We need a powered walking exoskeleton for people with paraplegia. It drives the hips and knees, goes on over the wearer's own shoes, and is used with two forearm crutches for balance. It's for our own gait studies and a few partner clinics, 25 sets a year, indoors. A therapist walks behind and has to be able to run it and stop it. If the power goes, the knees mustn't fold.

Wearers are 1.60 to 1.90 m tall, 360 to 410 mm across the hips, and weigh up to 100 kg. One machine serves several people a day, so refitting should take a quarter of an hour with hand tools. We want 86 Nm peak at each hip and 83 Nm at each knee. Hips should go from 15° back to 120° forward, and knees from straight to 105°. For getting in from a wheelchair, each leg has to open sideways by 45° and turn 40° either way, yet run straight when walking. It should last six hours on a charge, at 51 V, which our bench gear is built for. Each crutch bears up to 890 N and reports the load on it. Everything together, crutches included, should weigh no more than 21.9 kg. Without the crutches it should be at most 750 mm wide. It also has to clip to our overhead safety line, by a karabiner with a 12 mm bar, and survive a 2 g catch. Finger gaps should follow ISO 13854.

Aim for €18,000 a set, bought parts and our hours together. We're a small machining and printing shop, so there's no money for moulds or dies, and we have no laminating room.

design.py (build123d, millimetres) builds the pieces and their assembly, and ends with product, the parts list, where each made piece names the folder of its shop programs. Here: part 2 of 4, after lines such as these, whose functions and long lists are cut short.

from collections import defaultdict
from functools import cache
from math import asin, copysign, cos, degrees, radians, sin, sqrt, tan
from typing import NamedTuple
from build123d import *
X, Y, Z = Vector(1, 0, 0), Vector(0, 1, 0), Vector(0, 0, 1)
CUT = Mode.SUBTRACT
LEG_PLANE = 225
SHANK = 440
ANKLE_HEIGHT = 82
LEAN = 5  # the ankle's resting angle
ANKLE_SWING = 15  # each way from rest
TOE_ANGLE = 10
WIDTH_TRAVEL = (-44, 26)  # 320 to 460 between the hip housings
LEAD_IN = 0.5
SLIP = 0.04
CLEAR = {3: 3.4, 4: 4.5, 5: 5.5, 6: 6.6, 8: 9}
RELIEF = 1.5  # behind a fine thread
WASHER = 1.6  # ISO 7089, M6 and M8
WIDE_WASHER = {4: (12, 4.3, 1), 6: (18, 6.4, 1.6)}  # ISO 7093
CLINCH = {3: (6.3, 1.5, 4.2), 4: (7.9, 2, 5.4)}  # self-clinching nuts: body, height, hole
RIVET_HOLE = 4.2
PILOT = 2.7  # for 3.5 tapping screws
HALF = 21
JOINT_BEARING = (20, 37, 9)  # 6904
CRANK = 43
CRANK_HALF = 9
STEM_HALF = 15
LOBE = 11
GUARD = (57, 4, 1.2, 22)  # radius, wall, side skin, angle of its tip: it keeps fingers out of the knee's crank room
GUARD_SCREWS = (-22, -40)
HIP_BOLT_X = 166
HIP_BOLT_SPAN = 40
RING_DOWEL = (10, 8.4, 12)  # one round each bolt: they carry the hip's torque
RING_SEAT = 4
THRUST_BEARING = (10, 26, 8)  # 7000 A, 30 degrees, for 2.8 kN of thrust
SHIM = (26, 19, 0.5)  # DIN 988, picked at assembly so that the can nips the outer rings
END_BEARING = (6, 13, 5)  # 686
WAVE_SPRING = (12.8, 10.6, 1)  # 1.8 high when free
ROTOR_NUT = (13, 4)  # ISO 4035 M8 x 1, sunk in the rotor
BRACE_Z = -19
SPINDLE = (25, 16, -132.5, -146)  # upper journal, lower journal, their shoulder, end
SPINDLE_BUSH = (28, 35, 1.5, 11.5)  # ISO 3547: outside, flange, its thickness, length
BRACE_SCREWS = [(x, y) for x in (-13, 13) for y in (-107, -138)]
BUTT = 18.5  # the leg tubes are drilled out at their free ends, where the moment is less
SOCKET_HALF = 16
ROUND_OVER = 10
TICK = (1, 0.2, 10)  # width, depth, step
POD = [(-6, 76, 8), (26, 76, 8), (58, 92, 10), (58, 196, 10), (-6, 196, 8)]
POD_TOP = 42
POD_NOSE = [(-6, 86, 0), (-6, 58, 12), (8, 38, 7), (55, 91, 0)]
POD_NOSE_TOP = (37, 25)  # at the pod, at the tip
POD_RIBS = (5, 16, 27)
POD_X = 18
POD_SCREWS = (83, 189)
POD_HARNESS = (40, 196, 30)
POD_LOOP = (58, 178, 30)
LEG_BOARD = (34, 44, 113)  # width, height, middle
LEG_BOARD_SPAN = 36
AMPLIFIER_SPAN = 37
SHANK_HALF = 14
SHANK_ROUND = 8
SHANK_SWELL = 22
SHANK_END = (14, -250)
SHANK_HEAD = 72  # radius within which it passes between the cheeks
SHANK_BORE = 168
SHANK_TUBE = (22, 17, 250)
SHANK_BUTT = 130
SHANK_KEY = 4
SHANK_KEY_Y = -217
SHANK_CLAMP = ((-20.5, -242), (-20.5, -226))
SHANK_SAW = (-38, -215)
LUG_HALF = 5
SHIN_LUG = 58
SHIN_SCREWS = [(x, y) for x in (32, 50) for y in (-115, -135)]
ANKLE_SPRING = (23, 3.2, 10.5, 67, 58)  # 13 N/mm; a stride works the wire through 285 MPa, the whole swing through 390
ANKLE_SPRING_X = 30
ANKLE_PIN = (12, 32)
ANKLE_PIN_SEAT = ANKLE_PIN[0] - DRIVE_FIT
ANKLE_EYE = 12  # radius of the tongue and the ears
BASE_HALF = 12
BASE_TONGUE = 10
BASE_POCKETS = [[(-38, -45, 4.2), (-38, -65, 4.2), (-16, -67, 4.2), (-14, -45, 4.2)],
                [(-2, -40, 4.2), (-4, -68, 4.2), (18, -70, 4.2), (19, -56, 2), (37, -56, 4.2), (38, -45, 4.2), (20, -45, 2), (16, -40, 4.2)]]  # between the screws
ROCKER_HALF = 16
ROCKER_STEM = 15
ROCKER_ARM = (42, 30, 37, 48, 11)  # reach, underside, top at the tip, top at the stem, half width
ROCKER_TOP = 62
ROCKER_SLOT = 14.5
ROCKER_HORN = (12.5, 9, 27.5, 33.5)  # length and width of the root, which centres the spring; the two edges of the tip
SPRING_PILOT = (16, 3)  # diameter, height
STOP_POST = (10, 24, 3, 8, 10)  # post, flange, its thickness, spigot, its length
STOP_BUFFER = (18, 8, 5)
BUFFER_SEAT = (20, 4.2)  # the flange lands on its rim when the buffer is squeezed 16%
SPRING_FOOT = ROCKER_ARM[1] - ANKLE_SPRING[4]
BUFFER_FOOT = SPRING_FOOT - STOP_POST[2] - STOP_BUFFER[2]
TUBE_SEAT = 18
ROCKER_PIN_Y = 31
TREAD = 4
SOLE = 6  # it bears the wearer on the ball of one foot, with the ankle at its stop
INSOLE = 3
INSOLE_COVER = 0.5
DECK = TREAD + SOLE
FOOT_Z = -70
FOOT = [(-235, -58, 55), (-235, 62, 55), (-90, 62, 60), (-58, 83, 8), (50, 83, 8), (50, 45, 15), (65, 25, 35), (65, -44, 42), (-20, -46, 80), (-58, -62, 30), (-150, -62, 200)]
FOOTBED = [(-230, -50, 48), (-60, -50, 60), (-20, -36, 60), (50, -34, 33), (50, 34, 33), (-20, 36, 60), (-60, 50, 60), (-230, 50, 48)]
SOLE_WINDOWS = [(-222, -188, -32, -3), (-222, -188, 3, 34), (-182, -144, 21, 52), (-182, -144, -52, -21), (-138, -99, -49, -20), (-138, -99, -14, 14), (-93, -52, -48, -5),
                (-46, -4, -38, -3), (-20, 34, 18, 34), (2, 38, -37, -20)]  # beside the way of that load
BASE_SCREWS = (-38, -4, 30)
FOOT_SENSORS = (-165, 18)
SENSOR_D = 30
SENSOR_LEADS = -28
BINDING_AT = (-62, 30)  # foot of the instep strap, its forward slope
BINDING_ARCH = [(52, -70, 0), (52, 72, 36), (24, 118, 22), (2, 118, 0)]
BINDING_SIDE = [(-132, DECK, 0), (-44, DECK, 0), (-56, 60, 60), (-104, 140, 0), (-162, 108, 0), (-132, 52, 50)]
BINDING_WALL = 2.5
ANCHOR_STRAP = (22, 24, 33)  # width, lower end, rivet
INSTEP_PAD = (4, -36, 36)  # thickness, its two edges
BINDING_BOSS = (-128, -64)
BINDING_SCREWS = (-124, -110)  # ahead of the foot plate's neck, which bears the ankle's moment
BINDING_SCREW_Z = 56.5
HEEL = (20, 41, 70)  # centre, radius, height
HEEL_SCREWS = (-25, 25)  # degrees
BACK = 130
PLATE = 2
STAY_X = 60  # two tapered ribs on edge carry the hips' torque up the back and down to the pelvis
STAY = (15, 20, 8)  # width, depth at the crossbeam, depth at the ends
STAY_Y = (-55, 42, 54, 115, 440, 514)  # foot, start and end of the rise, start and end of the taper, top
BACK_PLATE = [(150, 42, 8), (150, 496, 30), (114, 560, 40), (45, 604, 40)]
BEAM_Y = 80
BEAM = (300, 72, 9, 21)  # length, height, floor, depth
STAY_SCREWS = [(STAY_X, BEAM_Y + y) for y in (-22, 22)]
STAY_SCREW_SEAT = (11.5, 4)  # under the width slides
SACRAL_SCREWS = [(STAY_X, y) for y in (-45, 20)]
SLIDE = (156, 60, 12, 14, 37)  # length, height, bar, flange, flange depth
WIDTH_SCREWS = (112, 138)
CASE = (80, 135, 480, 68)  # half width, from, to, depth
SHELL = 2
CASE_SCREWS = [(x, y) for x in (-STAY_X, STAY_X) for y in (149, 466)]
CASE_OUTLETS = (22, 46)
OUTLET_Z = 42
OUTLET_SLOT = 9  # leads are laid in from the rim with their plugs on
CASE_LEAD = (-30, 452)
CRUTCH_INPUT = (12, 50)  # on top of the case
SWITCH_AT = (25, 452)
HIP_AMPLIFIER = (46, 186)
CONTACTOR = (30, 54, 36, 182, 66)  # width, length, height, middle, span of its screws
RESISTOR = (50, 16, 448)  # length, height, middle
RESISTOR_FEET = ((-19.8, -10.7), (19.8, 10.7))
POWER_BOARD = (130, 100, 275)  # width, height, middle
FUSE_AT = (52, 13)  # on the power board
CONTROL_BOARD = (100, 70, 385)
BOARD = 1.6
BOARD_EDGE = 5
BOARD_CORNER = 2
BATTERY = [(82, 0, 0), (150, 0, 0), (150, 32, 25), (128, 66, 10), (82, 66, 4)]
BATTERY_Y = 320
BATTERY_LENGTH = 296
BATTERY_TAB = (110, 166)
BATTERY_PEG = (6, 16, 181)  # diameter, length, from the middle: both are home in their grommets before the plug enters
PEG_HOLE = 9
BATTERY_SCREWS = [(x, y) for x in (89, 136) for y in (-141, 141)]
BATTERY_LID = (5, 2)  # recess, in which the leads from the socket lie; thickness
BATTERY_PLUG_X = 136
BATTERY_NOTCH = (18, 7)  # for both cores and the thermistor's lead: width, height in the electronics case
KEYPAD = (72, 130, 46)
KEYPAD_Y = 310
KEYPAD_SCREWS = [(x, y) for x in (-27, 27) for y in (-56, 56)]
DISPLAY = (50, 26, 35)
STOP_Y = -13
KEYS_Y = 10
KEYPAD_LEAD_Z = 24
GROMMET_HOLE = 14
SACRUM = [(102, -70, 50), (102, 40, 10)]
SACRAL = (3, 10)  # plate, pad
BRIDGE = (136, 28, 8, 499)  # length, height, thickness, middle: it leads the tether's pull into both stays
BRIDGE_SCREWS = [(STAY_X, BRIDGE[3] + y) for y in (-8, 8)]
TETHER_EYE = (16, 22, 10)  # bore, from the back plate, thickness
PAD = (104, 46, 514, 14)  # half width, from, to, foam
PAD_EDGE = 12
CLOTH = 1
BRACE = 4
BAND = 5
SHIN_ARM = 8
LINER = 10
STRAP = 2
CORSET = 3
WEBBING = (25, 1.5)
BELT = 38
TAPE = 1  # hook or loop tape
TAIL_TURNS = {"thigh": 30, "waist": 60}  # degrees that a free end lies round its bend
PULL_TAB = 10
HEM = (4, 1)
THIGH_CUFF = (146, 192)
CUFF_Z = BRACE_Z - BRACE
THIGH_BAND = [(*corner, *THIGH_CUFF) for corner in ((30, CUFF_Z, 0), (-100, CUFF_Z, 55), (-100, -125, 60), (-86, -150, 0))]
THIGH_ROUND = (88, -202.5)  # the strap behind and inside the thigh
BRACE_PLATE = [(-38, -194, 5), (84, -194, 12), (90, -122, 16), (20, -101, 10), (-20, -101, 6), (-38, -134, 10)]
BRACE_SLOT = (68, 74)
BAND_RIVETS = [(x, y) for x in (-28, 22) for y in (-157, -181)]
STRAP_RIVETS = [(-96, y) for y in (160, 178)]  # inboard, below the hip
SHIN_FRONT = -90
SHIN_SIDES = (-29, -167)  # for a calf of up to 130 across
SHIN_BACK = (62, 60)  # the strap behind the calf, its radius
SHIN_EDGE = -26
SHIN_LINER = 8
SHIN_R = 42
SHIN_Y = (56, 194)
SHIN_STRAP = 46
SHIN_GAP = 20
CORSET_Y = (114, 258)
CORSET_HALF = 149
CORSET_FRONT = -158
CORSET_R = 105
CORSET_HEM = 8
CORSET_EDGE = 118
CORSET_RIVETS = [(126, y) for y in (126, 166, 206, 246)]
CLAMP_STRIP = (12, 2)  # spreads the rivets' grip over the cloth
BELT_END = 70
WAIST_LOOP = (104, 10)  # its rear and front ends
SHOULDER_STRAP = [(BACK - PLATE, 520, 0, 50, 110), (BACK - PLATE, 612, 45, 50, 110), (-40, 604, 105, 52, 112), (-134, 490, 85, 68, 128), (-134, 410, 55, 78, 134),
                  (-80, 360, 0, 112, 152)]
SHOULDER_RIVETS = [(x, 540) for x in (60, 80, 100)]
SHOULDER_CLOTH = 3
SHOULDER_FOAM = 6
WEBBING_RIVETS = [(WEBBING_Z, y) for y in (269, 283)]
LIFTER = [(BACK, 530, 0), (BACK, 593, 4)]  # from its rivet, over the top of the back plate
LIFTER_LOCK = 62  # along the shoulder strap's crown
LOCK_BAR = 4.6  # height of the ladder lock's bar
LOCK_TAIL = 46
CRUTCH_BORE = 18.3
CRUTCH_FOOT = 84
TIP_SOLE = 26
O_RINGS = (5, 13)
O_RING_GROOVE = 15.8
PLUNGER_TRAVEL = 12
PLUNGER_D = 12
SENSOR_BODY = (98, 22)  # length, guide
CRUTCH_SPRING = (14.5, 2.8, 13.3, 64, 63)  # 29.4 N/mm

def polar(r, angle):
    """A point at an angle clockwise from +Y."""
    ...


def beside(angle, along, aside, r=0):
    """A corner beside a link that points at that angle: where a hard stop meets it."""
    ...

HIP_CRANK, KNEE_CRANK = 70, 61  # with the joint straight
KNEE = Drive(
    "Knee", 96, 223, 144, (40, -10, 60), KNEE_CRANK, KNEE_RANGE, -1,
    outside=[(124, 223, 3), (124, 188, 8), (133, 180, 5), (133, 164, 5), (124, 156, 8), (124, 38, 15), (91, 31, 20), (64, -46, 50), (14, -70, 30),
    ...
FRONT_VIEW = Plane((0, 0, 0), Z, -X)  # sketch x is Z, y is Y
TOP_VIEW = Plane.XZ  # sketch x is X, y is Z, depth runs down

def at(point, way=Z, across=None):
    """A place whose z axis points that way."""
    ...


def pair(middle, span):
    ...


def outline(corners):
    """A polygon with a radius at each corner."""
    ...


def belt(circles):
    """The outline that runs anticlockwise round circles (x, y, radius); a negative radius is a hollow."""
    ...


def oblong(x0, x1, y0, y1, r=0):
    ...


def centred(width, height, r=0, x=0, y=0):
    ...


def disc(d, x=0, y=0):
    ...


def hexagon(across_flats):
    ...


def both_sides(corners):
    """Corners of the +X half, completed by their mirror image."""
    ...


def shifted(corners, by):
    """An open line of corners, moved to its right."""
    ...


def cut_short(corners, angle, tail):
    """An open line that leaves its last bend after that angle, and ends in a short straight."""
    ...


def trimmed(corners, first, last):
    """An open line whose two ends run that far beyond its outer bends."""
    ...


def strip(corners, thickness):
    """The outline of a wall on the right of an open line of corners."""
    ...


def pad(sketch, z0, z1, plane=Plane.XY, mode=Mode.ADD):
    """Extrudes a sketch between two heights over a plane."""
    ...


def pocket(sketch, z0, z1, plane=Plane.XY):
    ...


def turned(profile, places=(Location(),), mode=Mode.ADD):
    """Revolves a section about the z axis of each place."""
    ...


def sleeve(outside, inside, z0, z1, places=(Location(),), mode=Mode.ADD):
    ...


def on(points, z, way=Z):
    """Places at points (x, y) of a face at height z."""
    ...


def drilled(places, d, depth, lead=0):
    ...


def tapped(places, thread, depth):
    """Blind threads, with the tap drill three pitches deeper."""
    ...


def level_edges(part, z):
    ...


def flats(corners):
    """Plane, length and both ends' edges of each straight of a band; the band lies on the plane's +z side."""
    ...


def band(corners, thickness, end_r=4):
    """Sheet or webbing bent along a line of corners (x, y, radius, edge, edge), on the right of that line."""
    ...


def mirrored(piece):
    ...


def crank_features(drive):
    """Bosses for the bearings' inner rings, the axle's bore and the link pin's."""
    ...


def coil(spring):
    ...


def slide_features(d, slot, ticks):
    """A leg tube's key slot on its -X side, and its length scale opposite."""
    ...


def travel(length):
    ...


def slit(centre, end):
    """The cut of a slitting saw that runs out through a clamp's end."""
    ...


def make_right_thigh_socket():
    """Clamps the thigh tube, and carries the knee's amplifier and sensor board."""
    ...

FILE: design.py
def make_left_thigh_socket():
    return mirrored(make_right_thigh_socket())


@cache
def make_right_thigh_pod():
    """The flat cover over the knee's electronics; its rim steps from the socket up onto the knee housing, where it ends in a ribbed nose."""
    skin = outline(POD)
    screws = [(POD_X, y) for y in POD_SCREWS]
    with BuildPart() as room:
        pad(Face(skin.outer_wire().offset_2d(-2)), SOCKET_HALF, POD_TOP - 2)
        fillet(level_edges(room, POD_TOP - 2), 2)
    (root, tip), low, sole = POD_NOSE_TOP, POD[0][1], HALF + 0.3
    with BuildPart() as nose:
        pad(outline(POD_NOSE), sole, root)
        pocket(outline([(root, low, 0), (tip, POD_NOSE[2][1], 0), (POD_TOP, POD_NOSE[2][1], 0), (POD_TOP, low, 0)]), -70, 70, FRONT_VIEW)
        hollow = Face(outline(POD_NOSE).outer_wire().offset_2d(-SHELL))
        for x0, x1 in zip((-10, *POD_RIBS), (*POD_RIBS, 60)):
            pocket(hollow & oblong(x0 + SHELL / 2, x1 - SHELL / 2, 0, low - SHELL), sole + SHELL, root)
    with BuildPart() as pod:
        pad(skin, SOCKET_HALF, POD_TOP)
        fillet(level_edges(pod, POD_TOP), 4)
        add(nose.part)
        add(room.part, mode=CUT)
        sleeve(11, 0, SOCKET_HALF, POD_TOP - 1.5, on(screws, 0))
        pocket(outline([(20, 65, 0), (43.6, 108.2, 30), (43.6, 210, 0), (70, 210, 0), (70, 65, 0)]), SOCKET_HALF, sole)
        drilled(on(screws, POD_TOP), CLEAR[3], POD_TOP)
        drilled(on(screws, POD_TOP), 6.4, 3)
        drilled([at(POD_HARNESS, Y), at(POD_LOOP, X)], GROMMET_HOLE, 3)
        for x, y, z in (POD_HARNESS, POD_LOOP):
            pocket(centred(OUTLET_SLOT, OUTLET_SLOT, 0, x, y), SOCKET_HALF, z)
    return pod.part


def make_left_thigh_pod():
    return mirrored(make_right_thigh_pod())


def circuit_board(width, height, holes, pegs=()):
    with BuildPart() as board:
        pad(centred(width, height, BOARD_CORNER), 0, BOARD)
        drilled(on(holes, BOARD), 3.2, BOARD)
        if pegs:
            drilled(on(pegs, BOARD), 2.4, BOARD)
    return board.part


def make_leg_board():
    return circuit_board(*LEG_BOARD[:2], [(0, y) for y in pair(0, LEG_BOARD_SPAN)])


def make_brace_plate():
    with BuildPart() as plate:
        pad(outline(BRACE_PLATE), -BRACE / 2, BRACE / 2)
        drilled(on(BRACE_SCREWS, BRACE / 2), CLEAR[4], BRACE)
        drilled(on(BAND_RIVETS, BRACE / 2), RIVET_HOLE, BRACE)
        pocket(oblong(*BRACE_SLOT, *pair(-sum(THIGH_CUFF) / 2, BELT + 2), 1), -BRACE, BRACE)  # slot for 38 webbing
    return plate.part


def make_brace_pad():
    """Lines the plate beside the band; the screws' heads lie deep in its holes."""
    (front, low, _), _, *top = BRACE_PLATE
    lap, slot, edge = THIGH_BAND[0][0] + 1, BRACE_SLOT[0] - 2, 1 - THIGH_CUFF[0]
    with BuildPart() as liner:
        pad(outline([(front, edge, 2), (lap, edge, 2), (lap, low, 4), (slot, low, 4), (slot, edge, 2), (top[0][0], edge, 4), *((x, y + 3, r) for x, y, r in top)]), -LINER / 2, LINER / 2)
        drilled(on(BRACE_SCREWS, LINER / 2), 8, LINER)
    return liner.part


def band_rivets(wall):
    """Places on the band's lap, wall inside its outer face."""
    return [at((x, CUFF_Z - wall, -y), Y) for x, y in BAND_RIVETS]


def strap_rivets(wall):
    """Places on the band's front, wall inside its outer face."""
    return [at((THIGH_BAND[1][0] + wall, y, z), -X) for y, z in STRAP_RIVETS]


def thigh_band_line():
    return shifted(THIGH_BAND, -BAND)


def make_thigh_band():
    with BuildPart() as front:
        band(thigh_band_line(), BAND, 8)
        drilled(band_rivets(0) + strap_rivets(0), RIVET_HOLE, BAND)
    return front.part


def thigh_pad_line():
    return shifted(THIGH_BAND, -BAND - LINER)


def make_thigh_pad():
    with BuildPart() as liner:
        band(thigh_pad_line(), LINER)
        drilled(band_rivets(BAND) + strap_rivets(BAND), 8, LINER)
    return liner.part


def thigh_strap_line():
    """From its rivets round the back of the thigh, through the plate's slot, and back onto itself."""
    (rear, inner), t, (front, knee, r), tip = THIGH_ROUND, WEBBING[1], THIGH_BAND[2][:3], THIGH_BAND[3]
    bight, under, over, lap = BRACE_SLOT[1] - 2 * t, CUFF_Z - t - TAPE, BRACE_Z + t + TAPE, 2 * (t + TAPE)
    corners = [(front, STRAP_RIVETS[0][0] + 14, 0), (front, knee, r), (front + (tip[0] - front) * (inner - knee) / (tip[1] - knee), inner, 50), (rear, inner, 80),
               (rear, under, 10), (bight, under, 2 * t), (bight, over, 2 * t), (rear + lap, over, 7), (rear + lap, inner - lap, 80 + lap), (front, inner - lap, 0)]
    return cut_short([(*corner, *pair(sum(THIGH_CUFF) / 2, BELT)) for corner in corners], TAIL_TURNS["thigh"], PULL_TAB)


def make_thigh_strap():
    with BuildPart() as strap:
        band(thigh_strap_line(), WEBBING[1], 6)
        drilled(strap_rivets(-WEBBING[1]), RIVET_HOLE, WEBBING[1])
    return strap.part


# ---------------------------------------------------------------- shank

def shank_outline():
    pin, (half, end) = polar(CRANK, KNEE.crank_angle), SHANK_END
    return belt([(half, end, 0), (half + 100, -208, -100), (SHANK_SWELL - 40, -158, 40), (SHANK_SWELL - 40, -99, 40), (STEM_HALF + 40, -65, -40), (STEM_HALF + 12, -9, -12),
                 (pin.X, pin.Y, LOBE), (0, 0, STEM_HALF), (200 - STEM_HALF, -120, 200), (-half - 200, -175, -200), (-half, end, 0)])


def make_shank_link():
    """Knee crank, shin brace lug and the clamp of the shank slide in one piece."""
    half, end = SHANK_END
    lug = outline([(10, -99, 0), (10, -156, 0), (SHANK_SWELL, -156, 0), (SHANK_SWELL, -144, 6.5), (SHIN_LUG, -144, 8), (SHIN_LUG, -106, 8), (SHANK_SWELL, -106, 6.5), (SHANK_SWELL, -99, 0)])
    ear = outline([(1 - half, end, 0), (1 - half, -188, 0), (-half, -188, 0), (-half, -198, 12), (-27, -216, 10), (-27, end, 4)])
    with BuildPart() as shank:
        pad(shank_outline(), -SHANK_HALF, SHANK_HALF)
        fillet([e for z in (-SHANK_HALF, SHANK_HALF) for e in level_edges(shank, z) if e.center().Y > end + 1], SHANK_ROUND)
        pad(lug, -LUG_HALF, LUG_HALF)
        pad(ear, -LUG_HALF, LUG_HALF)
        for side in (1, -1):
            pocket(disc(2 * SHANK_HEAD), side * CRANK_HALF, side * SHANK_HALF)
            pocket(oblong(-9, 9, -55, -18, 6.5), side * 4, side * CRANK_HALF)
        crank_features(KNEE)
        tapped(guard_screws(STEM_HALF), 3, 7.5)
        drilled([at((0, end, 0), -Y)], SHANK_TUBE[0], SHANK_BORE, LEAD_IN)
        slit(SHANK_SAW, end - 10)
        drilled(on(SHANK_CLAMP, LUG_HALF), CLEAR[5], 2 * LUG_HALF)
        drilled(on(SHIN_SCREWS, LUG_HALF), 5, 2 * LUG_HALF)
        drilled(on([(0, SHANK_KEY_Y)], SHANK_HALF), SHANK_KEY, 2 * SHANK_HALF)  # the key goes in on the inboard side of either leg
    return shank.part


def guard_screws(x):
    return [at((x, y, 0), X) for y in GUARD_SCREWS]


def make_knee_guard():
    """A drum round the knee's axis, which turns with the crank close under the end of the case's wall."""
    r, wall, skin, tip = GUARD
    sector = outline([(STEM_HALF, 0, 0), (STEM_HALF, -2 * r, 0), (2 * r, 0, 0), beside(tip, 2 * r, 0), beside(tip, r / 2, 0)])
    crook = (disc(2 * r) & outline([(0, 0, 0), (0, -2 * r, 0), beside(120, 2 * r, 0), beside(KNEE_CRANK, 2 * r, 0)])) - shank_outline()
    with BuildPart() as guard:
        pad((disc(2 * r) - disc(2 * (r - wall))) & sector, -CRANK_HALF, CRANK_HALF)
        pad(crook, -CRANK_HALF, CRANK_HALF)
        pocket(shank_outline(), -CRANK_HALF, CRANK_HALF)
        pocket(disc(2 * (r - wall)) & outline([(STEM_HALF + wall, -r, 0), (r, -r, 0), (r, 12, 0), (STEM_HALF + wall, -4, 6)]), skin - CRANK_HALF, CRANK_HALF - skin)
        drilled(guard_screws(r), CLEAR[3], r - STEM_HALF)
        drilled(guard_screws(r), 6.4, r - STEM_HALF - wall)  # for the key, and to let the powder out
    return guard.part


def shank_tube_profile():
    d, bore, length = SHANK_TUBE
    top = TUBE_SEAT + length
    return [(bore, TUBE_SEAT), (d - SLIP, TUBE_SEAT, 0.5), (d - SLIP, top, 0.8), (BUTT, top), (BUTT, top - SHANK_BUTT), (bore, top - SHANK_BUTT - 0.3)]


def shank_slide():
    """The wide slot lets the foot be toed in or out."""
    short, long = travel(SHANK)
    key, mouth = SHANK + SHANK_KEY_Y, SHANK + SHANK_END[1]
    half = round(SHANK_KEY / 2 + SHANK_TUBE[0] / 2 * sin(radians(TOE_ANGLE)), 1)
    return oblong(-half, half, key + short - SHANK_KEY / 2, key + long + SHANK_KEY / 2, 2.2), range(mouth + short, mouth + long + 1, TICK[2])


def make_shank_tube():
    d = SHANK_TUBE[0]
    with BuildPart() as tube:
        turned(shank_tube_profile())
        slide_features(d, *shank_slide())
        drilled([at((d / 2, 0, ROCKER_PIN_Y), X)], 5, d)
    return tube.part


def shin_line(wall, y0, y1, rear):
    """Round the front of the shin, wall outside the shell's inner face."""
    outer, inner = SHIN_SIDES
    return shifted([(rear, outer, 0, y0, y1), (SHIN_FRONT, outer, SHIN_R, y0, y1), (SHIN_FRONT, inner, SHIN_R, y0, y1), (rear, inner, 0, y0, y1)], wall)


def shin_mount(wall, way=-X):
    return at((SHIN_FRONT - wall, sum(SHIN_SIDES) / 2, sum(SHIN_Y) / 2), way)


def shin_arm_line():
    middle, front, side = sum(SHIN_Y) / 2, SHIN_FRONT - BRACE - SHIN_GAP, -LUG_HALF - SHIN_ARM
    return [(-24, side, 0, *pair(middle, 46)), (front, side, 48, *pair(middle, 38)), (front, sum(SHIN_SIDES) / 2 - 13, 0, *pair(middle, 24))]


def make_shin_arm():
    with BuildPart() as arm:
        band(shin_arm_line(), SHIN_ARM, 6)
        drilled([at((-x, -LUG_HALF, -y), Y) for x, y in SHIN_SCREWS], CLEAR[5], SHIN_ARM)
        drilled([shin_mount(BRACE + SHIN_GAP + SHIN_ARM)], CLEAR[6], SHIN_ARM)
    return arm.part


def shin_shell_line():
    return shin_line(0, *SHIN_Y, SHIN_EDGE)


def make_shin_shell():
    with BuildPart() as shell:
        band(shin_shell_line(), BRACE, 20)
        drilled([shin_mount(BRACE)], CLEAR[6], BRACE)
    return shell.part


def shin_pad_line():
    return shin_line(-SHIN_LINER, SHIN_Y[0] - LINER, SHIN_Y[1] + LINER, SHIN_EDGE + SHIN_LINER)


def make_shin_pad():
    with BuildPart() as liner:
        band(shin_pad_line(), SHIN_LINER, 22)
        drilled([shin_mount(0)], WIDE_WASHER[6][0] + 1, SHIN_LINER)
    return liner.part


def calf_strap_line(wall=BRACE, width=SHIN_STRAP):
    """From its free end, which laps over the other on the front of the shell, round the calf and the shell."""
    (outer, inner), (back, r), lap = SHIN_SIDES, SHIN_BACK, STRAP + 2 * TAPE
    corners = [(SHIN_FRONT - lap, inner + SHIN_R + PULL_TAB, 0), (SHIN_FRONT - lap, inner - lap, SHIN_R + lap), (back, inner - lap, r), (back, outer, r),
               (SHIN_FRONT, outer, SHIN_R), (SHIN_FRONT, inner, SHIN_R), (SHIN_EDGE, inner, 0)]
    return shifted([(*corner, 0, width) for corner in corners], wall)


def make_calf_strap():
    with BuildPart() as strap:
        band(calf_strap_line(), STRAP, 1)
    return strap.part


def strap_hem_line():
    return calf_strap_line(BRACE + STRAP, HEM[0])


def make_strap_hem():
    with BuildPart() as hem:
        band(strap_hem_line(), HEM[1], 1)
    return hem.part


# ---------------------------------------------------------------- ankle and foot

def make_ankle_rocker():
    """A horn under each arm reaches down inside the spring, and lands flat on its stop at the end of the swing."""
    (reach, under, tip, top, arm), (root, wide, *edges) = ROCKER_ARM, ROCKER_HORN
    (inner, outer), relief = pair(ANKLE_SPRING_X, root), 4.2
    horn = [(inner, under, 0), (inner, under - 10, 0), *((x, x * tan(radians(ANKLE_SWING)), 0) for x in edges), (outer, under - 5, 0), (outer, under, 0)]
    arms = [(ROCKER_STEM, under - 1, 0), (ROCKER_STEM, under + relief, relief), (inner, under + relief, relief), (inner, under, 0), (reach, under, 1), (reach, tip, 4), (ROCKER_STEM + 6, top, 4)]
    with BuildPart() as rocker:
        pad(belt([(0, 0, ANKLE_EYE), *both_sides([(ROCKER_STEM, ROCKER_SLOT, 0), (ROCKER_STEM, top, 0)])]), -ROCKER_HALF, ROCKER_HALF)
        pad(outline(both_sides(arms)), -arm, arm)
        sleeve(2 * ROCKER_STEM - 1, 0, top, ROCKER_TOP, [at((0, 0, 0), Y)])
        for side in (1, -1):
            pad(outline([(side * x, y, r) for x, y, r in horn]), -wide / 2, wide / 2)
        pocket(oblong(-BASE_TONGUE - 0.1, BASE_TONGUE + 0.1, -25, ROCKER_SLOT), -20, 20, FRONT_VIEW)
        drilled([at((0, ROCKER_TOP, 0), Y)], SHANK_TUBE[0], ROCKER_TOP - TUBE_SEAT, LEAD_IN)
        drilled(on([(0, 0)], ROCKER_HALF), ANKLE_PIN_SEAT, 2 * ROCKER_HALF, LEAD_IN)
        drilled(on([(0, ROCKER_PIN_Y)], ROCKER_HALF), 5, 2 * ROCKER_HALF)
    return rocker.part


def under_ankle(x):
    """A point on the foot plate, seen from the ankle at rest."""
    return Vector(x, DECK - ANKLE_HEIGHT).rotate(Axis.Z, -LEAN)


def make_ankle_base():
    toe, heel, top, neck = under_ankle(-54), under_ankle(42), BUFFER_FOOT + BUFFER_SEAT[1], ANKLE_EYE + 5
    seats = [at((x, top, 0), Y) for x in pair(0, 2 * ANKLE_SPRING_X)]
    with BuildPart() as base:
        pad(outline([(toe.X, toe.Y, 2), (heel.X, heel.Y, 2), (43, top, 1), (-43, top, 1)]), -BASE_HALF, BASE_HALF)
        pad(outline(both_sides([(neck, top - 1, 0), (neck, top, 0), (ANKLE_EYE, top, 4.5), (ANKLE_EYE, ANKLE_EYE, ANKLE_EYE)])), -BASE_TONGUE, BASE_TONGUE)
        for side in (1, -1):
            for corners in BASE_POCKETS:
                pocket(outline(corners), side * 2, side * BASE_HALF)
        drilled(on([(0, 0)], BASE_TONGUE), ANKLE_PIN[0] + 2, 2 * BASE_TONGUE, LEAD_IN)
        drilled(seats, *BUFFER_SEAT)
        drilled(seats, STOP_POST[3], STOP_POST[4] + 0.5)
        tapped([at(under_ankle(x), (-Y).rotate(Axis.Z, -LEAN), Z) for x in BASE_SCREWS], 5, 12)
    return base.part


def ankle_stop_profile():
    (post, flange, thickness, spigot, length), (pilot, height) = STOP_POST, SPRING_PILOT
    under, d = SPRING_FOOT - thickness, spigot - 2 * SLIP
    return [(0, under - length), (d, under - length, LEAD_IN), (d, under), (flange, under), (flange, SPRING_FOOT, 0.5), (pilot, SPRING_FOOT), (pilot, SPRING_FOOT + height, 1),
            (post, SPRING_FOOT + height), (post, 0, 0.3), (0, 0)]


def make_ankle_stop():
    """Spring seat and stop in one. It stands on a buffer, with its top level with the ankle's axis."""
    with BuildPart() as post:
        turned(ankle_stop_profile())
    return post.part


def make_ankle_spring():
    return coil(ANKLE_SPRING)


def sole_screws():
    """Ankle base, then binding and heel cup, seen from below with the middle of the shoe at y = 0."""
    binding = [(x, side * BINDING_SCREW_Z) for x in BINDING_SCREWS for side in (1, -1)]
    return [(x, -FOOT_Z) for x in BASE_SCREWS], binding + heel_screws()


def heel_screws():
    return [(HEEL[0] + (HEEL[1] - 3) * cos(radians(angle)), (HEEL[1] - 3) * sin(radians(angle))) for angle in HEEL_SCREWS]


def make_foot_plate():
    base, plastic = sole_screws()
    with BuildPart() as plate:
        pad(outline(FOOT), -SOLE / 2, SOLE / 2)
        for window in SOLE_WINDOWS:
            pocket(oblong(*window, 5), -SOLE, SOLE)
        drilled(on(base, SOLE / 2), CLEAR[5], SOLE)
        drilled(on(plastic, SOLE / 2), 3.8, SOLE)
    return plate.part


def make_tread():
    """It closes the foot plate's windows against the ground."""
    base, plastic = sole_screws()
    with BuildPart() as tread:
        pad(Face(outline(FOOT).outer_wire().offset_2d(2)), -TREAD / 2, TREAD / 2)
        drilled(on(base, TREAD / 2), 11, TREAD)
        drilled(on(plastic, TREAD / 2), 8, TREAD)
    return tread.part


def make_insole():
    """Windows for the two foot sensors, and a channel for their leads."""
    toe, heel = FOOT_SENSORS
    with BuildPart() as insole:
        pad(outline(FOOTBED), -INSOLE / 2, INSOLE / 2)
        drilled(on([(toe, 0), (heel, 0)], INSOLE / 2), SENSOR_D + 2, INSOLE)
        pocket(outline([(toe, -2, 0), (heel, -2, 0), (heel, 2, 0), (SENSOR_LEADS + 4, 2, 10), (SENSOR_LEADS + 4, 60, 0), (SENSOR_LEADS - 4, 60, 0),
                        (SENSOR_LEADS - 4, 2, 10), (toe, 2, 0)]), -INSOLE, INSOLE)
    return insole.part


def make_insole_cover():
    """Shuts the sensors and their leads in from above."""
    with BuildPart() as cover:
        pad(outline(FOOTBED), -INSOLE_COVER / 2, INSOLE_COVER / 2)
    return cover.part


def instep():
    """The plane of the strap over the instep: x across the shoe, y up its slope."""
    return Plane((BINDING_AT[0], DECK, 0), Z, (-X).rotate(Axis.Z, BINDING_AT[1]))

def buckle_seat(side):
    """The middle of a wing's slanted flat, with x up the strap."""
    plane, length, *_ = flats([(*corner, 0, 0) for corner in shifted(BINDING_ARCH, BINDING_WALL)])[1]
    flip = lambda v: Vector(side * v.X, v.Y)
    return instep().location * at(flip(plane.origin + plane.x_dir * (length / 2)), flip(plane.z_dir), flip(plane.x_dir))


@cache
def make_left_binding_wing():
    with BuildPart() as wing:
        pad(strip(BINDING_ARCH, BINDING_WALL), -40, 80, instep())
        pad(outline(BINDING_SIDE), 0, 70, mode=Mode.INTERSECT)
        pad(oblong(*BINDING_BOSS, BINDING_ARCH[0][0] + 0.5, BINDING_SCREW_Z + 4.5, 3), -DECK - 14, -DECK, TOP_VIEW)
        drilled([at((x, DECK, BINDING_SCREW_Z), -Y) for x in BINDING_SCREWS], PILOT, 12)
        drilled([buckle_seat(1)], RIVET_HOLE, BINDING_WALL)
        drilled([instep().location * place for place in anchor_rivet()], RIVET_HOLE, WEBBING[1] + BINDING_WALL)
    return wing.part


def make_right_binding_wing():
    return mirrored(make_left_binding_wing())


def anchor_strap_line():
    """Down the outer wing from the buckle."""
    (width, low, _), (foot, *arch) = ANCHOR_STRAP, shifted(BINDING_ARCH[:3], BINDING_WALL)
    return [(*corner, *pair(0, width)) for corner in ((foot[0], low, 0), *trimmed([foot, *arch], 1, 1)[1:])]


def anchor_rivet():
    return [at((BINDING_ARCH[0][0] + BINDING_WALL + WEBBING[1], ANCHOR_STRAP[2], 0), X)]


def make_anchor_strap():
    with BuildPart() as strap:
        band(anchor_strap_line(), WEBBING[1], 0.8)
        drilled(anchor_rivet(), RIVET_HOLE, WEBBING[1])
    return strap.part


def instep_pad_line():
    """Under the crowns of both wings."""
    plane, length, *_ = flats([(*corner, 0, 0) for corner in BINDING_ARCH])[1]
    end = plane.origin + plane.x_dir * (length - 3)
    return shifted([(*corner, *INSTEP_PAD[1:]) for corner in both_sides([(end.X, end.Y, 0), BINDING_ARCH[2]])], -INSTEP_PAD[0])


def make_instep_pad():
    with BuildPart() as liner:
        band(instep_pad_line(), INSTEP_PAD[0], 2)
    return liner.part


def make_heel_cup():
    centre, r, height = HEEL
    with BuildPart() as cup:
        turned([(2 * r - 16, 0), (2 * r + 5, 0), (2 * r + 5, height), (2 * r, height), (2 * r, 22), (2 * r - 16, 13)], [at((centre, DECK, 0), Y)])
        pad(outline([(centre + 22, DECK, 0), (centre + 60, DECK, 0), (centre + 60, DECK + height - 2, 0), (centre + 36, DECK + height - 2, 5)]), -60, 60, mode=Mode.INTERSECT)
        drilled([at((x, DECK, z), -Y) for x, z in heel_screws()], PILOT, 12)
    return cup.part


# ---------------------------------------------------------------- torso

def either_side(points):
    return [(side * x, y) for side in (-1, 1) for x, y in points]


def board_holes(board, middle=0):
    width, height, _ = board
    return [(x, middle + y) for x in pair(0, width - 2 * BOARD_EDGE) for y in pair(0, height - 2 * BOARD_EDGE)]


def amplifier_screws():
    return either_side([(HIP_AMPLIFIER[0], y) for y in pair(HIP_AMPLIFIER[1], AMPLIFIER_SPAN)])


def battery_screws():
    return either_side([(BATTERY_TAB[0], y) for y in pair(BATTERY_Y, 2 * BATTERY_TAB[1])])


def battery_pegs():
    return either_side([(BATTERY_TAB[0], y) for y in pair(BATTERY_Y, 2 * BATTERY_PEG[2])])


def contactor_screws():
    return [(0, y) for y in pair(*CONTACTOR[3:])]


def resistor_screws():
    return [(x, RESISTOR[2] + y) for x, y in RESISTOR_FEET]


def pack_screws():
    """By thread. Those over a stay go into it, the others into self-clinching nuts."""
    return {3: board_holes(POWER_BOARD, POWER_BOARD[2]) + board_holes(CONTROL_BOARD, CONTROL_BOARD[2]) + amplifier_screws() + resistor_screws(),
            4: CASE_SCREWS + battery_screws() + contactor_screws(), 5: either_side(BRIDGE_SCREWS), 6: either_side(STAY_SCREWS)}


def make_back_plate():
    with BuildPart() as plate:
        pad(outline(both_sides(BACK_PLATE)), -PLATE, 0)
        pocket(centred(84, 56, 20, y=554), -PLATE, 0)  # hand hole
        for side in (1, -1):
            for width, height, x, y in ((62, 124, 109, 406), (36, 70, 98, 261), (66, 56, 107, BEAM_Y)):
                pocket(centred(width, height, 11, side * x, y), -PLATE, 0)
        for width, height, y in ((96, 100, 282), (72, 76, 386), (96, 70, 94)):
            pocket(centred(width, height, 11, y=y), -PLATE, 0)
        pocket(centred(84, 16, 7, y=BRIDGE[3]), -PLATE, 0)
        drilled(on(battery_pegs(), 0), PEG_HOLE, PLATE)
        drilled(on(either_side([*CORSET_RIVETS, *SHOULDER_RIVETS, *WEBBING_RIVETS]), 0), RIVET_HOLE, PLATE)
        for thread, spots in pack_screws().items():
            for x, y in spots:
                drilled(on([(x, y)], 0), CLEAR[thread] if abs(x) == STAY_X else CLINCH[thread][2], PLATE)
    return plate.part


def make_back_stay():
    """Seen from the side: x runs forward from the back plate."""
    (width, deep, slim), (foot, neck, belly, waist, chest, top) = STAY, STAY_Y
    with BuildPart() as stay:
        pad(outline([(0, foot, 2), (slim, foot, 2), (slim, neck, 4), (deep, belly, 6), (deep, waist, 0), (slim, chest, 0), (slim, top, 3), (0, top, 2)]), -width / 2, width / 2)
        for thread, spots in [*pack_screws().items(), (4, SACRAL_SCREWS)]:
            for y in (y for x, y in spots if x == STAY_X):
                if neck < y < chest:
                    tapped([at((0, y, 0), -X)], thread, thread + 4.5)
                else:
                    drilled([at((0, y, 0), -X)], thread, slim)
    return stay.part


def make_tether_bridge():
    """The karabiner of the overhead tether clips into its eye."""
    (length, height, thickness, middle), (bore, rise, lug) = BRIDGE, TETHER_EYE
    tip = rise + height / 2
    with BuildPart() as bridge:
        pad(outline(both_sides([(length / 2, 0, 0), (length / 2, thickness, 2), (lug / 2, thickness, 4.2), (lug / 2, tip, 0)])), -height / 2, height / 2, TOP_VIEW)
        fillet(level_edges(bridge, tip).filter_by(Axis.X), ROUND_OVER)
        drilled([at((side * lug / 2, 0, rise), X * side) for side in (1, -1)], bore, lug, 1.5)
        drilled(on([(x, y - middle) for x, y in either_side(BRIDGE_SCREWS)], thickness), CLEAR[5], thickness)
    return bridge.part


def make_power_board():
    return circuit_board(*POWER_BOARD[:2], board_holes(POWER_BOARD), [FUSE_AT])


def make_control_board():
    return circuit_board(*CONTROL_BOARD[:2], board_holes(CONTROL_BOARD))


def make_crossbeam():
    length, height, floor, depth = BEAM
    with BuildPart() as beam:
        pad(centred(length, height, 3), 0, depth)
        pocket(centred(length + 2, SLIDE[1] + 0.2), floor, depth)
        for x, width in either_side([(29, 44), (82, 26)]):
            pocket(centred(width, 52, 10, x), 0, floor)
        for x, y in either_side([(122, y) for y in pair(0, 34)]):
            pocket(centred(44, 18, 7, x, y), 0, floor)
        seats = on([(x, y - BEAM_Y) for x, y in either_side(STAY_SCREWS)], floor)
        drilled(seats, CLEAR[6], floor)
        drilled(seats, *STAY_SCREW_SEAT)
        drilled(on(either_side([(x, 0) for x in WIDTH_SCREWS]), floor), 6, floor)
    return beam.part


def make_hip_slide():
    """x = 0 bears on the hip housing; the slot's ends stop the width setting."""
    length, height, bar, flange, depth = SLIDE
    face, bolt_z = LEG_PLANE - HALF, HIP_BOLT_X - BACK - BEAM[2]
    with BuildPart() as slide:
        pad(oblong(-length, 0, -height / 2, height / 2, 2), 0, depth)
        pocket(oblong(-length - 1, -flange, -height, height), bar, depth)
        pocket(oblong(WIDTH_SCREWS[0] - WIDTH_TRAVEL[1] - face - 3, WIDTH_SCREWS[1] - WIDTH_TRAVEL[0] - face + 3, -3.3, 3.3, 2.8), 0, bar)
        for y in pair(0, 35):
            pocket(oblong(6 - length, -flange - 14, y - 7.5, y + 7.5, 6), 4, bar)
        pocket(oblong(-flange - 1, 1, -9, 9), bar + 6, depth)
        bolts = [at((0, y, bolt_z), X) for y in pair(0, HIP_BOLT_SPAN)]
        drilled(bolts, 8, flange)
        drilled(bolts, RING_DOWEL[0], RING_SEAT, 0.3)
    return slide.part


def make_electronics_case():
    """Covers the boards on the back plate, and holds the keypad in a holster."""
    half, y0, y1, depth = CASE
    width, height, thick = KEYPAD
    ledge = KEYPAD_Y - height / 2
    with BuildPart() as room:
        pad(oblong(SHELL - half, half - SHELL, y0 + SHELL, y1 - SHELL, 12 - SHELL), 0, depth - SHELL)
        fillet(level_edges(room, depth - SHELL), 6 - SHELL)
    with BuildPart() as case:
        pad(oblong(-half, half, y0, y1, 12), 0, depth)
        fillet(level_edges(case, depth), 6)
        add(room.part, mode=CUT)
        sleeve(14, 0, 0, depth - 1, on(CASE_SCREWS, 0))
        drilled(on(CASE_SCREWS, depth), 9.5, depth - 5)
        drilled(on(CASE_SCREWS, depth), CLEAR[4], depth)
        pad(outline(both_sides([(width / 2 + 3.5, ledge - 3, 14), (width / 2 + 3.5, ledge + 34, 1)])), depth - 1, depth + thick + 3.5)
        pocket(oblong(-width / 2 - 0.4, width / 2 + 0.4, ledge, ledge + 60, 11), depth, depth + thick + 0.6)
        for x in range(-48, 49, 12):
            for y in (185, 412):
                pocket(centred(4, 36, 2, x, y), depth - SHELL, depth)  # vents
        for x, y in either_side([(x, y0) for x in CASE_OUTLETS]):
            drilled([at((x, y, OUTLET_Z), -Y)], GROMMET_HOLE, SHELL)
            pocket(centred(OUTLET_SLOT, OUTLET_SLOT, 0, x, y), 0, OUTLET_Z)
        drilled([at((x, y1, z), Y) for x, z in either_side([CRUTCH_INPUT])], 8.3, SHELL)
        drilled(on([CASE_LEAD], depth), 7, SHELL)
        pocket(centred(19.2, 12.9, 0, *SWITCH_AT), depth - SHELL, depth)
        pocket(centred(2 * half + 2, BATTERY_NOTCH[0], y=BATTERY_Y), 0, BATTERY_NOTCH[1])
    return case.part


def make_battery_case():
    half, (recess, lid), (peg, reach, peg_y) = BATTERY_LENGTH / 2, BATTERY_LID, BATTERY_PEG
    with BuildPart() as case:
        pad(outline(BATTERY), -half, half, TOP_VIEW)
        fillet([e for e in case.edges() if abs(e.center().Y) > half - 0.1 and e.center().Z > 1], 3)
        pocket(outline(shifted([*BATTERY[1:], BATTERY[0]], -SHELL)), SHELL - half, half - SHELL, TOP_VIEW)
        for x, y in BATTERY_SCREWS:
            pad(centred(10, 10, 2, x, y), recess + lid, recess + lid + 15)
        drilled(on(BATTERY_SCREWS, recess + lid, -Z), PILOT, 13)
        for side in (1, -1):
            pad(outline([(BATTERY_TAB[0] + x, side * y, r) for x, y, r in both_sides([(12, half - 1, 0), (12, peg_y + 8, 9)])]), 0, 5)
            drilled(on([(BATTERY_TAB[0], side * BATTERY_TAB[1])], 5), CLEAR[4], 5)
            under = on([(BATTERY_TAB[0], side * peg_y)], 0, -Z)
            drilled(under, PEG_HOLE + 2, 2)
            turned([(0, -2), (peg, -2), (peg, reach - 4), (peg / 2, reach), (0, reach)], under)
        pocket(centred(10, BATTERY_NOTCH[0], x=BATTERY[0][0]), 0, recess)
    return case.part


def make_battery_lid():
    with BuildPart() as lid:
        pad(oblong(BATTERY[0][0] + SHELL + 0.3, BATTERY[1][0] - SHELL - 0.3, *pair(0, BATTERY_LENGTH - 2 * SHELL - 0.6), 1), 0, BATTERY_LID[1])
        drilled(on(BATTERY_SCREWS, 0, -Z), 3.8, BATTERY_LID[1])
        pocket(centred(9, 17, 1, BATTERY_PLUG_X), 0, BATTERY_LID[1])
    return lid.part


def make_keypad_shell():
    width, height, thick = KEYPAD
    with BuildPart() as room:
        pad(centred(width - 2 * SHELL, height - 2 * SHELL, 12 - SHELL), 5, thick - SHELL)
        fillet(level_edges(room, thick - SHELL), 6 - SHELL)
    with BuildPart() as shell:
        pad(centred(width, height, 12), 5, thick)
        fillet(level_edges(shell, thick), 6)
        add(room.part, mode=CUT)
        sleeve(8, 0, 5, thick - 1.5, on(KEYPAD_SCREWS, 0))
        drilled(on(KEYPAD_SCREWS, 5, -Z), PILOT, 14)
        pocket(centred(*DISPLAY[:2], 2, y=DISPLAY[2]), thick - SHELL, thick)
        pocket(centred(12, 3, 1, y=KEYS_Y), thick - SHELL, thick)
        drilled(on([(0, STOP_Y)], thick), 16.2, SHELL)  # 16 mm panel hole
        drilled([at((0, height / 2, KEYPAD_LEAD_Z), Y)], 7, SHELL)
    return shell.part


def make_keypad_back():
    with BuildPart() as back:
        pad(centred(*KEYPAD[:2], 12), 0, 5)
        fillet(level_edges(back, 0), 2)
        pocket(centred(KEYPAD[0] - 8, KEYPAD[1] - 30, 6), SHELL, 5)
        drilled(on(KEYPAD_SCREWS, 0, -Z), 7.2, 3)
        drilled(on(KEYPAD_SCREWS, 0, -Z), 3.8, 5)
    return back.part


# ---------------------------------------------------------------- harness

def cushion(grown):
    """The back pad's shape, grown by a cloth's thickness."""
    half, y0, y1, foam = PAD
    with BuildPart() as shape:
        pad(oblong(-half - grown, half + grown, y0 - grown, y1 + grown, 40 + grown), 0, foam + grown)
        fillet(level_edges(shape, foam + grown), PAD_EDGE + grown)
    return shape.part


def make_back_pad():
    return cushion(0)


def make_spine_pad():
    """Fills the gap between the stays."""
    with BuildPart() as filler:
        pad(oblong(-38, 38, PAD[1] + 4, PAD[2] - 4, 10), 0, STAY[1])
        drilled(on([(-x, y) for x, y in contactor_screws() + resistor_screws()], STAY[1]), 16, STAY[1])
    return filler.part


def make_pad_cover():
    outside, inside = cushion(CLOTH), cushion(0)
    with BuildPart() as cover:
        add(outside)
        add(inside, mode=CUT)
    return cover.part


def make_sacral_plate():
    """Bridges the tails of the two stays, which push the pelvis forward."""
    with BuildPart() as plate:
        pad(outline(both_sides(SACRUM)), 0, SACRAL[0])
        drilled(on(either_side(SACRAL_SCREWS), SACRAL[0]), CLEAR[4], SACRAL[0])
    return plate.part


def make_sacral_pad():
    with BuildPart() as cushioning:
        pad(outline(both_sides(SACRUM)), 0, SACRAL[1])
        drilled(on(either_side(SACRAL_SCREWS), SACRAL[1]), 9, SACRAL[1])
    return cushioning.part


def waist_line(wall, edges, start, end):
    """Round one front quarter of the waist, wall outside the corset's inner face."""
    return shifted([(start, CORSET_HALF, 0, *edges), (CORSET_FRONT, CORSET_HALF, CORSET_R, *edges), (CORSET_FRONT, end, 0, *edges)], wall)


def corset_line():
    rear = BACK - PLATE - CORSET
    return [(rear, CORSET_EDGE, 0, *CORSET_Y), (rear, CORSET_HALF, 16, *CORSET_Y), *waist_line(0, CORSET_Y, 0, 2)[1:]]


def make_corset_flap():
    with BuildPart() as flap:
        band(corset_line(), CORSET, 8)
        drilled([at((BACK - PLATE, x, y), X) for x, y in CORSET_RIVETS], RIVET_HOLE, CORSET)
    return flap.part


def corset_hem_line():
    return waist_line(CORSET, (0, CORSET_HEM), *WAIST_LOOP)


def make_corset_hem():
    with BuildPart() as hem:
        band(corset_hem_line(), HEM[1], 1)
    return hem.part


def clamp_strip(rivets):
    width, thickness = CLAMP_STRIP
    along = [(Vector(rivet) - Vector(rivets[0])).length for rivet in rivets]
    with BuildPart() as bar:
        pad(oblong(-width / 2, along[-1] + width / 2, -width / 2, width / 2, 4), 0, thickness)
        drilled(on([(x, 0) for x in along], thickness), RIVET_HOLE, thickness)
    return bar.part


def make_corset_strip():
    return clamp_strip(CORSET_RIVETS)


def make_shoulder_strip():
    return clamp_strip(SHOULDER_RIVETS)


def make_corset_front():
    with BuildPart() as front:
        pad(centred(2 * (CORSET_HALF - CORSET_R), CORSET_Y[1] - CORSET_Y[0] + 16, 16), 0, CORSET)
    return front.part


def belt_line():
    """Sewn to the right flap; its free end lies on the left flap's loop tape."""
    front, side, r, lap = CORSET_FRONT - CORSET, CORSET_HALF + CORSET, CORSET_R + CORSET, 2 * TAPE
    corners = [(BELT_END, -side, 0), (front, -side, r), (front, -12, 20), (front - lap, 2, 20), (front - lap, side + lap, r + lap), (BELT_END, side + lap, 0)]
    return cut_short([(*corner, *pair(0, BELT)) for corner in corners], TAIL_TURNS["waist"], PULL_TAB)[::-1]


def make_corset_belt():
    with BuildPart() as cinch:
        band(belt_line(), WEBBING[1], 8)
    return cinch.part


def shoulder_line():
    return shifted(SHOULDER_STRAP, -SHOULDER_CLOTH)


@cache
def make_left_shoulder_strap():
    with BuildPart() as strap:
        band(shoulder_line(), SHOULDER_CLOTH, 10)
        drilled([at((BACK - PLATE, y, x), X) for x, y in SHOULDER_RIVETS], RIVET_HOLE, SHOULDER_CLOTH)
    return strap.part


def make_right_shoulder_strap():
    return mirrored(make_left_shoulder_strap())


def shoulder_pad_line():
    first, *rest = [(x, y, r, low - 3, high + 3) for x, y, r, low, high in shifted(SHOULDER_STRAP, -SHOULDER_CLOTH - SHOULDER_FOAM)]
    return [(first[0], SHOULDER_RIVETS[0][1] + 8, *first[2:]), *rest]


@cache
def make_left_shoulder_pad():
    with BuildPart() as liner:
        band(shoulder_pad_line(), SHOULDER_FOAM, 10)
    return liner.part


def make_right_shoulder_pad():
    return mirrored(make_left_shoulder_pad())


def reeved(mouth, along, out):
    """Webbing in a ladder lock: from its free tail, under the lip and round the bar. The standing part leaves along the tail."""
    t = WEBBING[1]
    top, lip = LOCK_BAR + 2 * t, 2 * t + 0.2
    return [(*tuple(mouth + along * x + out * z)[:2], r) for x, z, r in ((LOCK_TAIL, lip, 0), (15, lip, 2), (10.5, top, 2 + t), (3, top, 2 * t), (3, 0, 2 * t))]


def lower_lock():
    """At the shoulder strap's end: the lock's place, the way of its tail, and outward."""
    plane, length, *_ = flats(SHOULDER_STRAP)[-1]
    return plane.origin + plane.x_dir * length, plane.x_dir, plane.z_dir


def upper_lock():
    plane, *_ = flats(SHOULDER_STRAP)[1]
    return plane.origin + plane.x_dir * LIFTER_LOCK, -plane.x_dir, plane.z_dir


def webbing_line():
    """Through the lock at the shoulder strap's end, and under the arm to the back plate."""
    (mouth, along, out), rear, (low, high) = lower_lock(), BACK - PLATE, (y for _, y in WEBBING_RIVETS)
    sag = mouth + along * 72
    return [(*corner, *pair(0, WEBBING[0])) for corner in (*reeved(mouth, along, out), (sag.X, sag.Y, 60), (rear, high + 18, 10), (rear, low - 9, 0))]


def make_side_webbing():
    with BuildPart() as webbing:
        band(webbing_line(), WEBBING[1], 2)
        drilled([at((BACK - PLATE, y, 0), X) for _, y in WEBBING_RIVETS], RIVET_HOLE, WEBBING[1])
    return webbing.part


def lifter_line():
    """Draws the top of the frame to the shoulder."""
    mouth, along, out = upper_lock()
    crown = mouth + along * 90
    return [(*corner, *pair(0, WEBBING[0])) for corner in (*LIFTER, (crown.X, crown.Y, 30), *reversed(reeved(mouth, along, out)))]


def make_lifter_webbing():
    with BuildPart() as webbing:
        band(lifter_line(), WEBBING[1], 2)
        drilled([at((BACK + WEBBING[1], SHOULDER_RIVETS[1][1], 0), X)], RIVET_HOLE, WEBBING[1])
    return webbing.part


def make_chest_strap():
    with BuildPart() as strap:
        pad(oblong(20, 118, *pair(0, 20), 2), 0, WEBBING[1])
    return strap.part


# ---------------------------------------------------------------- crutch sensor, from the tube's end

def sensor_body_profile():
    (length, guide), d = SENSOR_BODY, CRUTCH_BORE - 0.1
    grooves = [point for z in O_RINGS for point in ((d, z - 1), (O_RING_GROOVE, z - 1), (O_RING_GROOVE, z + 1), (d, z + 1))]
    return [(PLUNGER_D, -4), (22, -4, 0.5), (22, 0), (d, 0), *grooves, (d, length - 4, 0.3), (16, length - 4), (16, length - 12), (15, length - 12),
            (15, guide - 4), (PLUNGER_D, guide - 4)]


def make_sensor_body():
    with BuildPart() as body:
        turned(sensor_body_profile())
    return body.part


def sensor_head_profile():
    d, seat, end = CRUTCH_BORE - 0.1, SENSOR_BODY[1] + 3 + CRUTCH_SPRING[4], SENSOR_BODY[0] - 4
    return [(4, seat), (16, seat, 0.6), (16, end - RELIEF), (14.5, end - RELIEF), (14.5, end), (d, end), (d, end + 24, 1), (9.6, end + 24, 0.3), (9.6, seat + 3), (4, seat + 3)]


def make_sensor_head():
    with BuildPart() as head:
        turned(sensor_head_profile())
    return head.part


def sensor_plunger_profile():
    d, collar, shoulder = PLUNGER_D - 0.05, SENSOR_BODY[1] - 4, -4 - PLUNGER_TRAVEL
    return [(0, shoulder - 12), (8, shoulder - 12, 0.8), (8, shoulder - 2), (6.2, shoulder - 2), (6.2, shoulder), (d, shoulder, 0.3), (d, collar),
            (14.6, collar), (14.6, collar + 7, 0.3), (3, collar + 7), (3, collar + 2), (2.5, collar + 2), (2.5, collar), (0, collar)]


def make_sensor_plunger():
    with BuildPart() as plunger:
        turned(sensor_plunger_profile())
    return plunger.part


def make_crutch_spring():
    return coil(CRUTCH_SPRING)


def tip_stub_profile():
    top, foot = -4 - PLUNGER_TRAVEL, TIP_SOLE - CRUTCH_FOOT  # 19 across, for a standard 3/4 inch tip
    return [(0, foot + 17), (14, foot + 17), (14, foot), (19, foot, 1), (19, top, 0.5), (8, top), (8, top - 14), (6.8, top - 14), (6.8, top - 18), (0, top - 18)]


def make_tip_stub():
    with BuildPart() as stub:
        turned(tip_stub_profile())
    return stub.part


# ---------------------------------------------------------------- bought parts

BUTTON_HEAD = {3: (5.7, 1.65, 2), 4: (7.6, 2.2, 2.5), 5: (9.5, 2.75, 3), 6: (10.5, 3.3, 4), 8: (14, 4.4, 5)}
CAP_HEAD = {3: (5.5, 2.5), 6: (10, 5)}


def shank(d, length):
    return [(0, -length), (d, -length, 0.1 * d)]


def make_button_screw(d, length):
    head, height, key = BUTTON_HEAD[d]
    with BuildPart() as screw:
        turned([*shank(d, length), (d, 0), (head, 0), (head, 0.15 * height), (0.9 * head, 0.4 * height), (0.7 * head, 0.75 * height), (0.45 * head, height), (0, height)])
        pocket(hexagon(key), 0.4 * height, height)
    return screw.part


def make_cap_screw(d, length):
    head, key = CAP_HEAD[d]
    with BuildPart() as screw:
        turned([*shank(d, length), (d, 0), (head, 0), (head, d, 0.1 * d), (0, d)])
        pocket(hexagon(key), 0.45 * d, d)
    return screw.part


def make_sunk_screw(d, length):
    with BuildPart() as screw:
        turned([*shank(d, length), (d, -0.62 * d), (2.24 * d, 0), (0, 0)])
        pocket(hexagon({4: 2.5, 6: 4}[d]), -0.44 * d, 0)
    return screw.part


def make_tapping_screw(length):
    with BuildPart() as screw:
        turned([(0, -length), (0.7, -length), (3.5, 2.8 - length), (3.5, 0), (6.6, 0), (6.6, 2.9, 1.1), (0, 2.9)])
        for size in ((3.6, 0.8), (0.8, 3.6)):
            pocket(centred(*size), 1.4, 2.9)
    return screw.part


def make_thumb_screw():
    with BuildPart() as screw:
        turned([*shank(4, 12), (4, 0), (8, 0), (8, 6), (16, 6, 0.4), (16, 9.5, 0.4), (0, 9.5)])
    return screw.part


def make_clamp_nut():
    with BuildPart() as nut:
        pad(hexagon(8), 0, 4.7)
        turned([(0, 4.7), (7.5, 4.7), (7.5, 6.2, 0.5), (0, 6.2)])
        pocket(disc(5), 0, 6.2)
    return nut.part


def make_rotor_nut():
    across, height = ROTOR_NUT
    with BuildPart() as nut:
        pad(hexagon(across), 0, height)
        pocket(disc(8), 0, height)
    return nut.part


def make_clinch_nut(thread):
    body, height, hole = CLINCH[thread]
    with BuildPart() as nut:
        turned([(thread, -0.9), (hole, -0.9), (hole, 0), (body, 0), (body, height), (thread, height)])
    return nut.part


def washer(outside, inside, thickness):
    with BuildPart() as ring:
        sleeve(outside, inside, 0, thickness)
    return ring.part


def make_washer():
    return washer(12, 6.4, WASHER)


def make_link_washer():
    return washer(16, 8.4, WASHER)


def make_wide_washer(thread):
    return washer(*WIDE_WASHER[thread])


def make_ankle_buffer():
    return washer(*STOP_BUFFER)


def make_wave_spring():
    return washer(*WAVE_SPRING)


def make_shim():
    return washer(*SHIM)


def make_dowel(d, length):
    with BuildPart() as pin:
        turned([(0, 0), (d, 0, 0.1 * d), (d, length, 0.1 * d), (0, length)])
    return pin.part


def make_hard_pin(d, length):
    return make_dowel(d, length)


def ring_dowel(d, bore, length):
    with BuildPart() as ring:
        turned([(bore, 0), (d, 0, 0.3), (d, length, 0.3), (bore, length)])
    return ring.part


def make_ring_dowel():
    return ring_dowel(*RING_DOWEL)


def make_spring_pin(d, length):
    with BuildPart() as pin:
        turned([(d - 2, 0), (d, 0, 0.5), (d, length, 0.5), (d - 2, length)])
    return pin.part


def make_rivet(d, grip):
    dome = [(1.75 * d, 0), (1.45 * d, 0.3 * d), (0.8 * d, 0.52 * d), (0, 0.6 * d)]
    with BuildPart() as rivet:
        turned([*((across, -grip - z) for across, z in reversed(dome)), (d, -grip), (d, 0), *dome])
    return rivet.part


def make_e_clip():
    with BuildPart() as clip:
        sleeve(12, 6, 0, 0.7)
        pocket(outline([(0, -2.6, 0), (7, -2.6, 0), (7, 2.6, 0), (0, 2.6, 0)]), 0, 0.7)
    return clip.part


def make_o_ring():
    with BuildPart() as ring:
        Torus(8.75, 0.75)
    return ring.part


def make_bush(bore, length):
    with BuildPart() as bush:
        turned([(bore + 0.04, 0), (bore + 2, 0, 0.3), (bore + 2, length, 0.3), (bore + 0.04, length)])
    return bush.part


def make_spindle_bush():
    (d, flange, thickness, length), bore = SPINDLE_BUSH, SPINDLE[0] + 0.02
    with BuildPart() as bush:
        turned([(bore, thickness - length), (d, thickness - length, 0.4), (d, 0), (flange, 0), (flange, thickness), (bore, thickness, 0.6)])
    return bush.part


def inner_ring(bore, outside, width):
    with BuildPart() as ring:
        turned([(bore, 0, 0.3), (0.68 * bore + 0.32 * outside, 0), (0.68 * bore + 0.32 * outside, width), (bore, width, 0.3)])
    return ring.part


def outer_ring(bore, outside, width):
    """With its seals, which stand back from the faces."""
    lip, rim = 0.68 * bore + 0.32 * outside + 0.4, 0.2 * bore + 0.8 * outside
    with BuildPart() as ring:
        turned([(lip, 0.3), (rim, 0.3), (rim, 0), (outside, 0, 0.3), (outside, width, 0.3), (rim, width), (rim, width - 0.3), (lip, width - 0.3)])
    return ring.part


def make_joint_bearing_inner():
    return inner_ring(*JOINT_BEARING)


def make_joint_bearing_outer():
    return outer_ring(*JOINT_BEARING)


def make_thrust_bearing_inner():
    return inner_ring(*THRUST_BEARING)


def make_thrust_bearing_outer():
    return outer_ring(*THRUST_BEARING)


def ball_track(bore, outside, width, play):
    low, high = pair(width / 2, 0.4 * width + play)
    return [(0.8 * bore + 0.2 * outside, low), (0.25 * bore + 0.75 * outside + play, low), (0.25 * bore + 0.75 * outside + play, high), (0.8 * bore + 0.2 * outside, high)]


def make_end_bearing_inner():
    plain = inner_ring(*END_BEARING)
    with BuildPart() as ring:
        add(plain)
        turned(ball_track(*END_BEARING, 0))
    return ring.part


def make_end_bearing_outer():
    plain = outer_ring(*END_BEARING)
    with BuildPart() as ring:
        add(plain)
        turned(ball_track(*END_BEARING, 0.1), mode=CUT)
    return ring.part


def d_bore(d):
    """For a shaft with a flat 0.5 deep."""
    return disc(d + SLIP) - oblong(d / 2 - 0.48, d, -d, d)
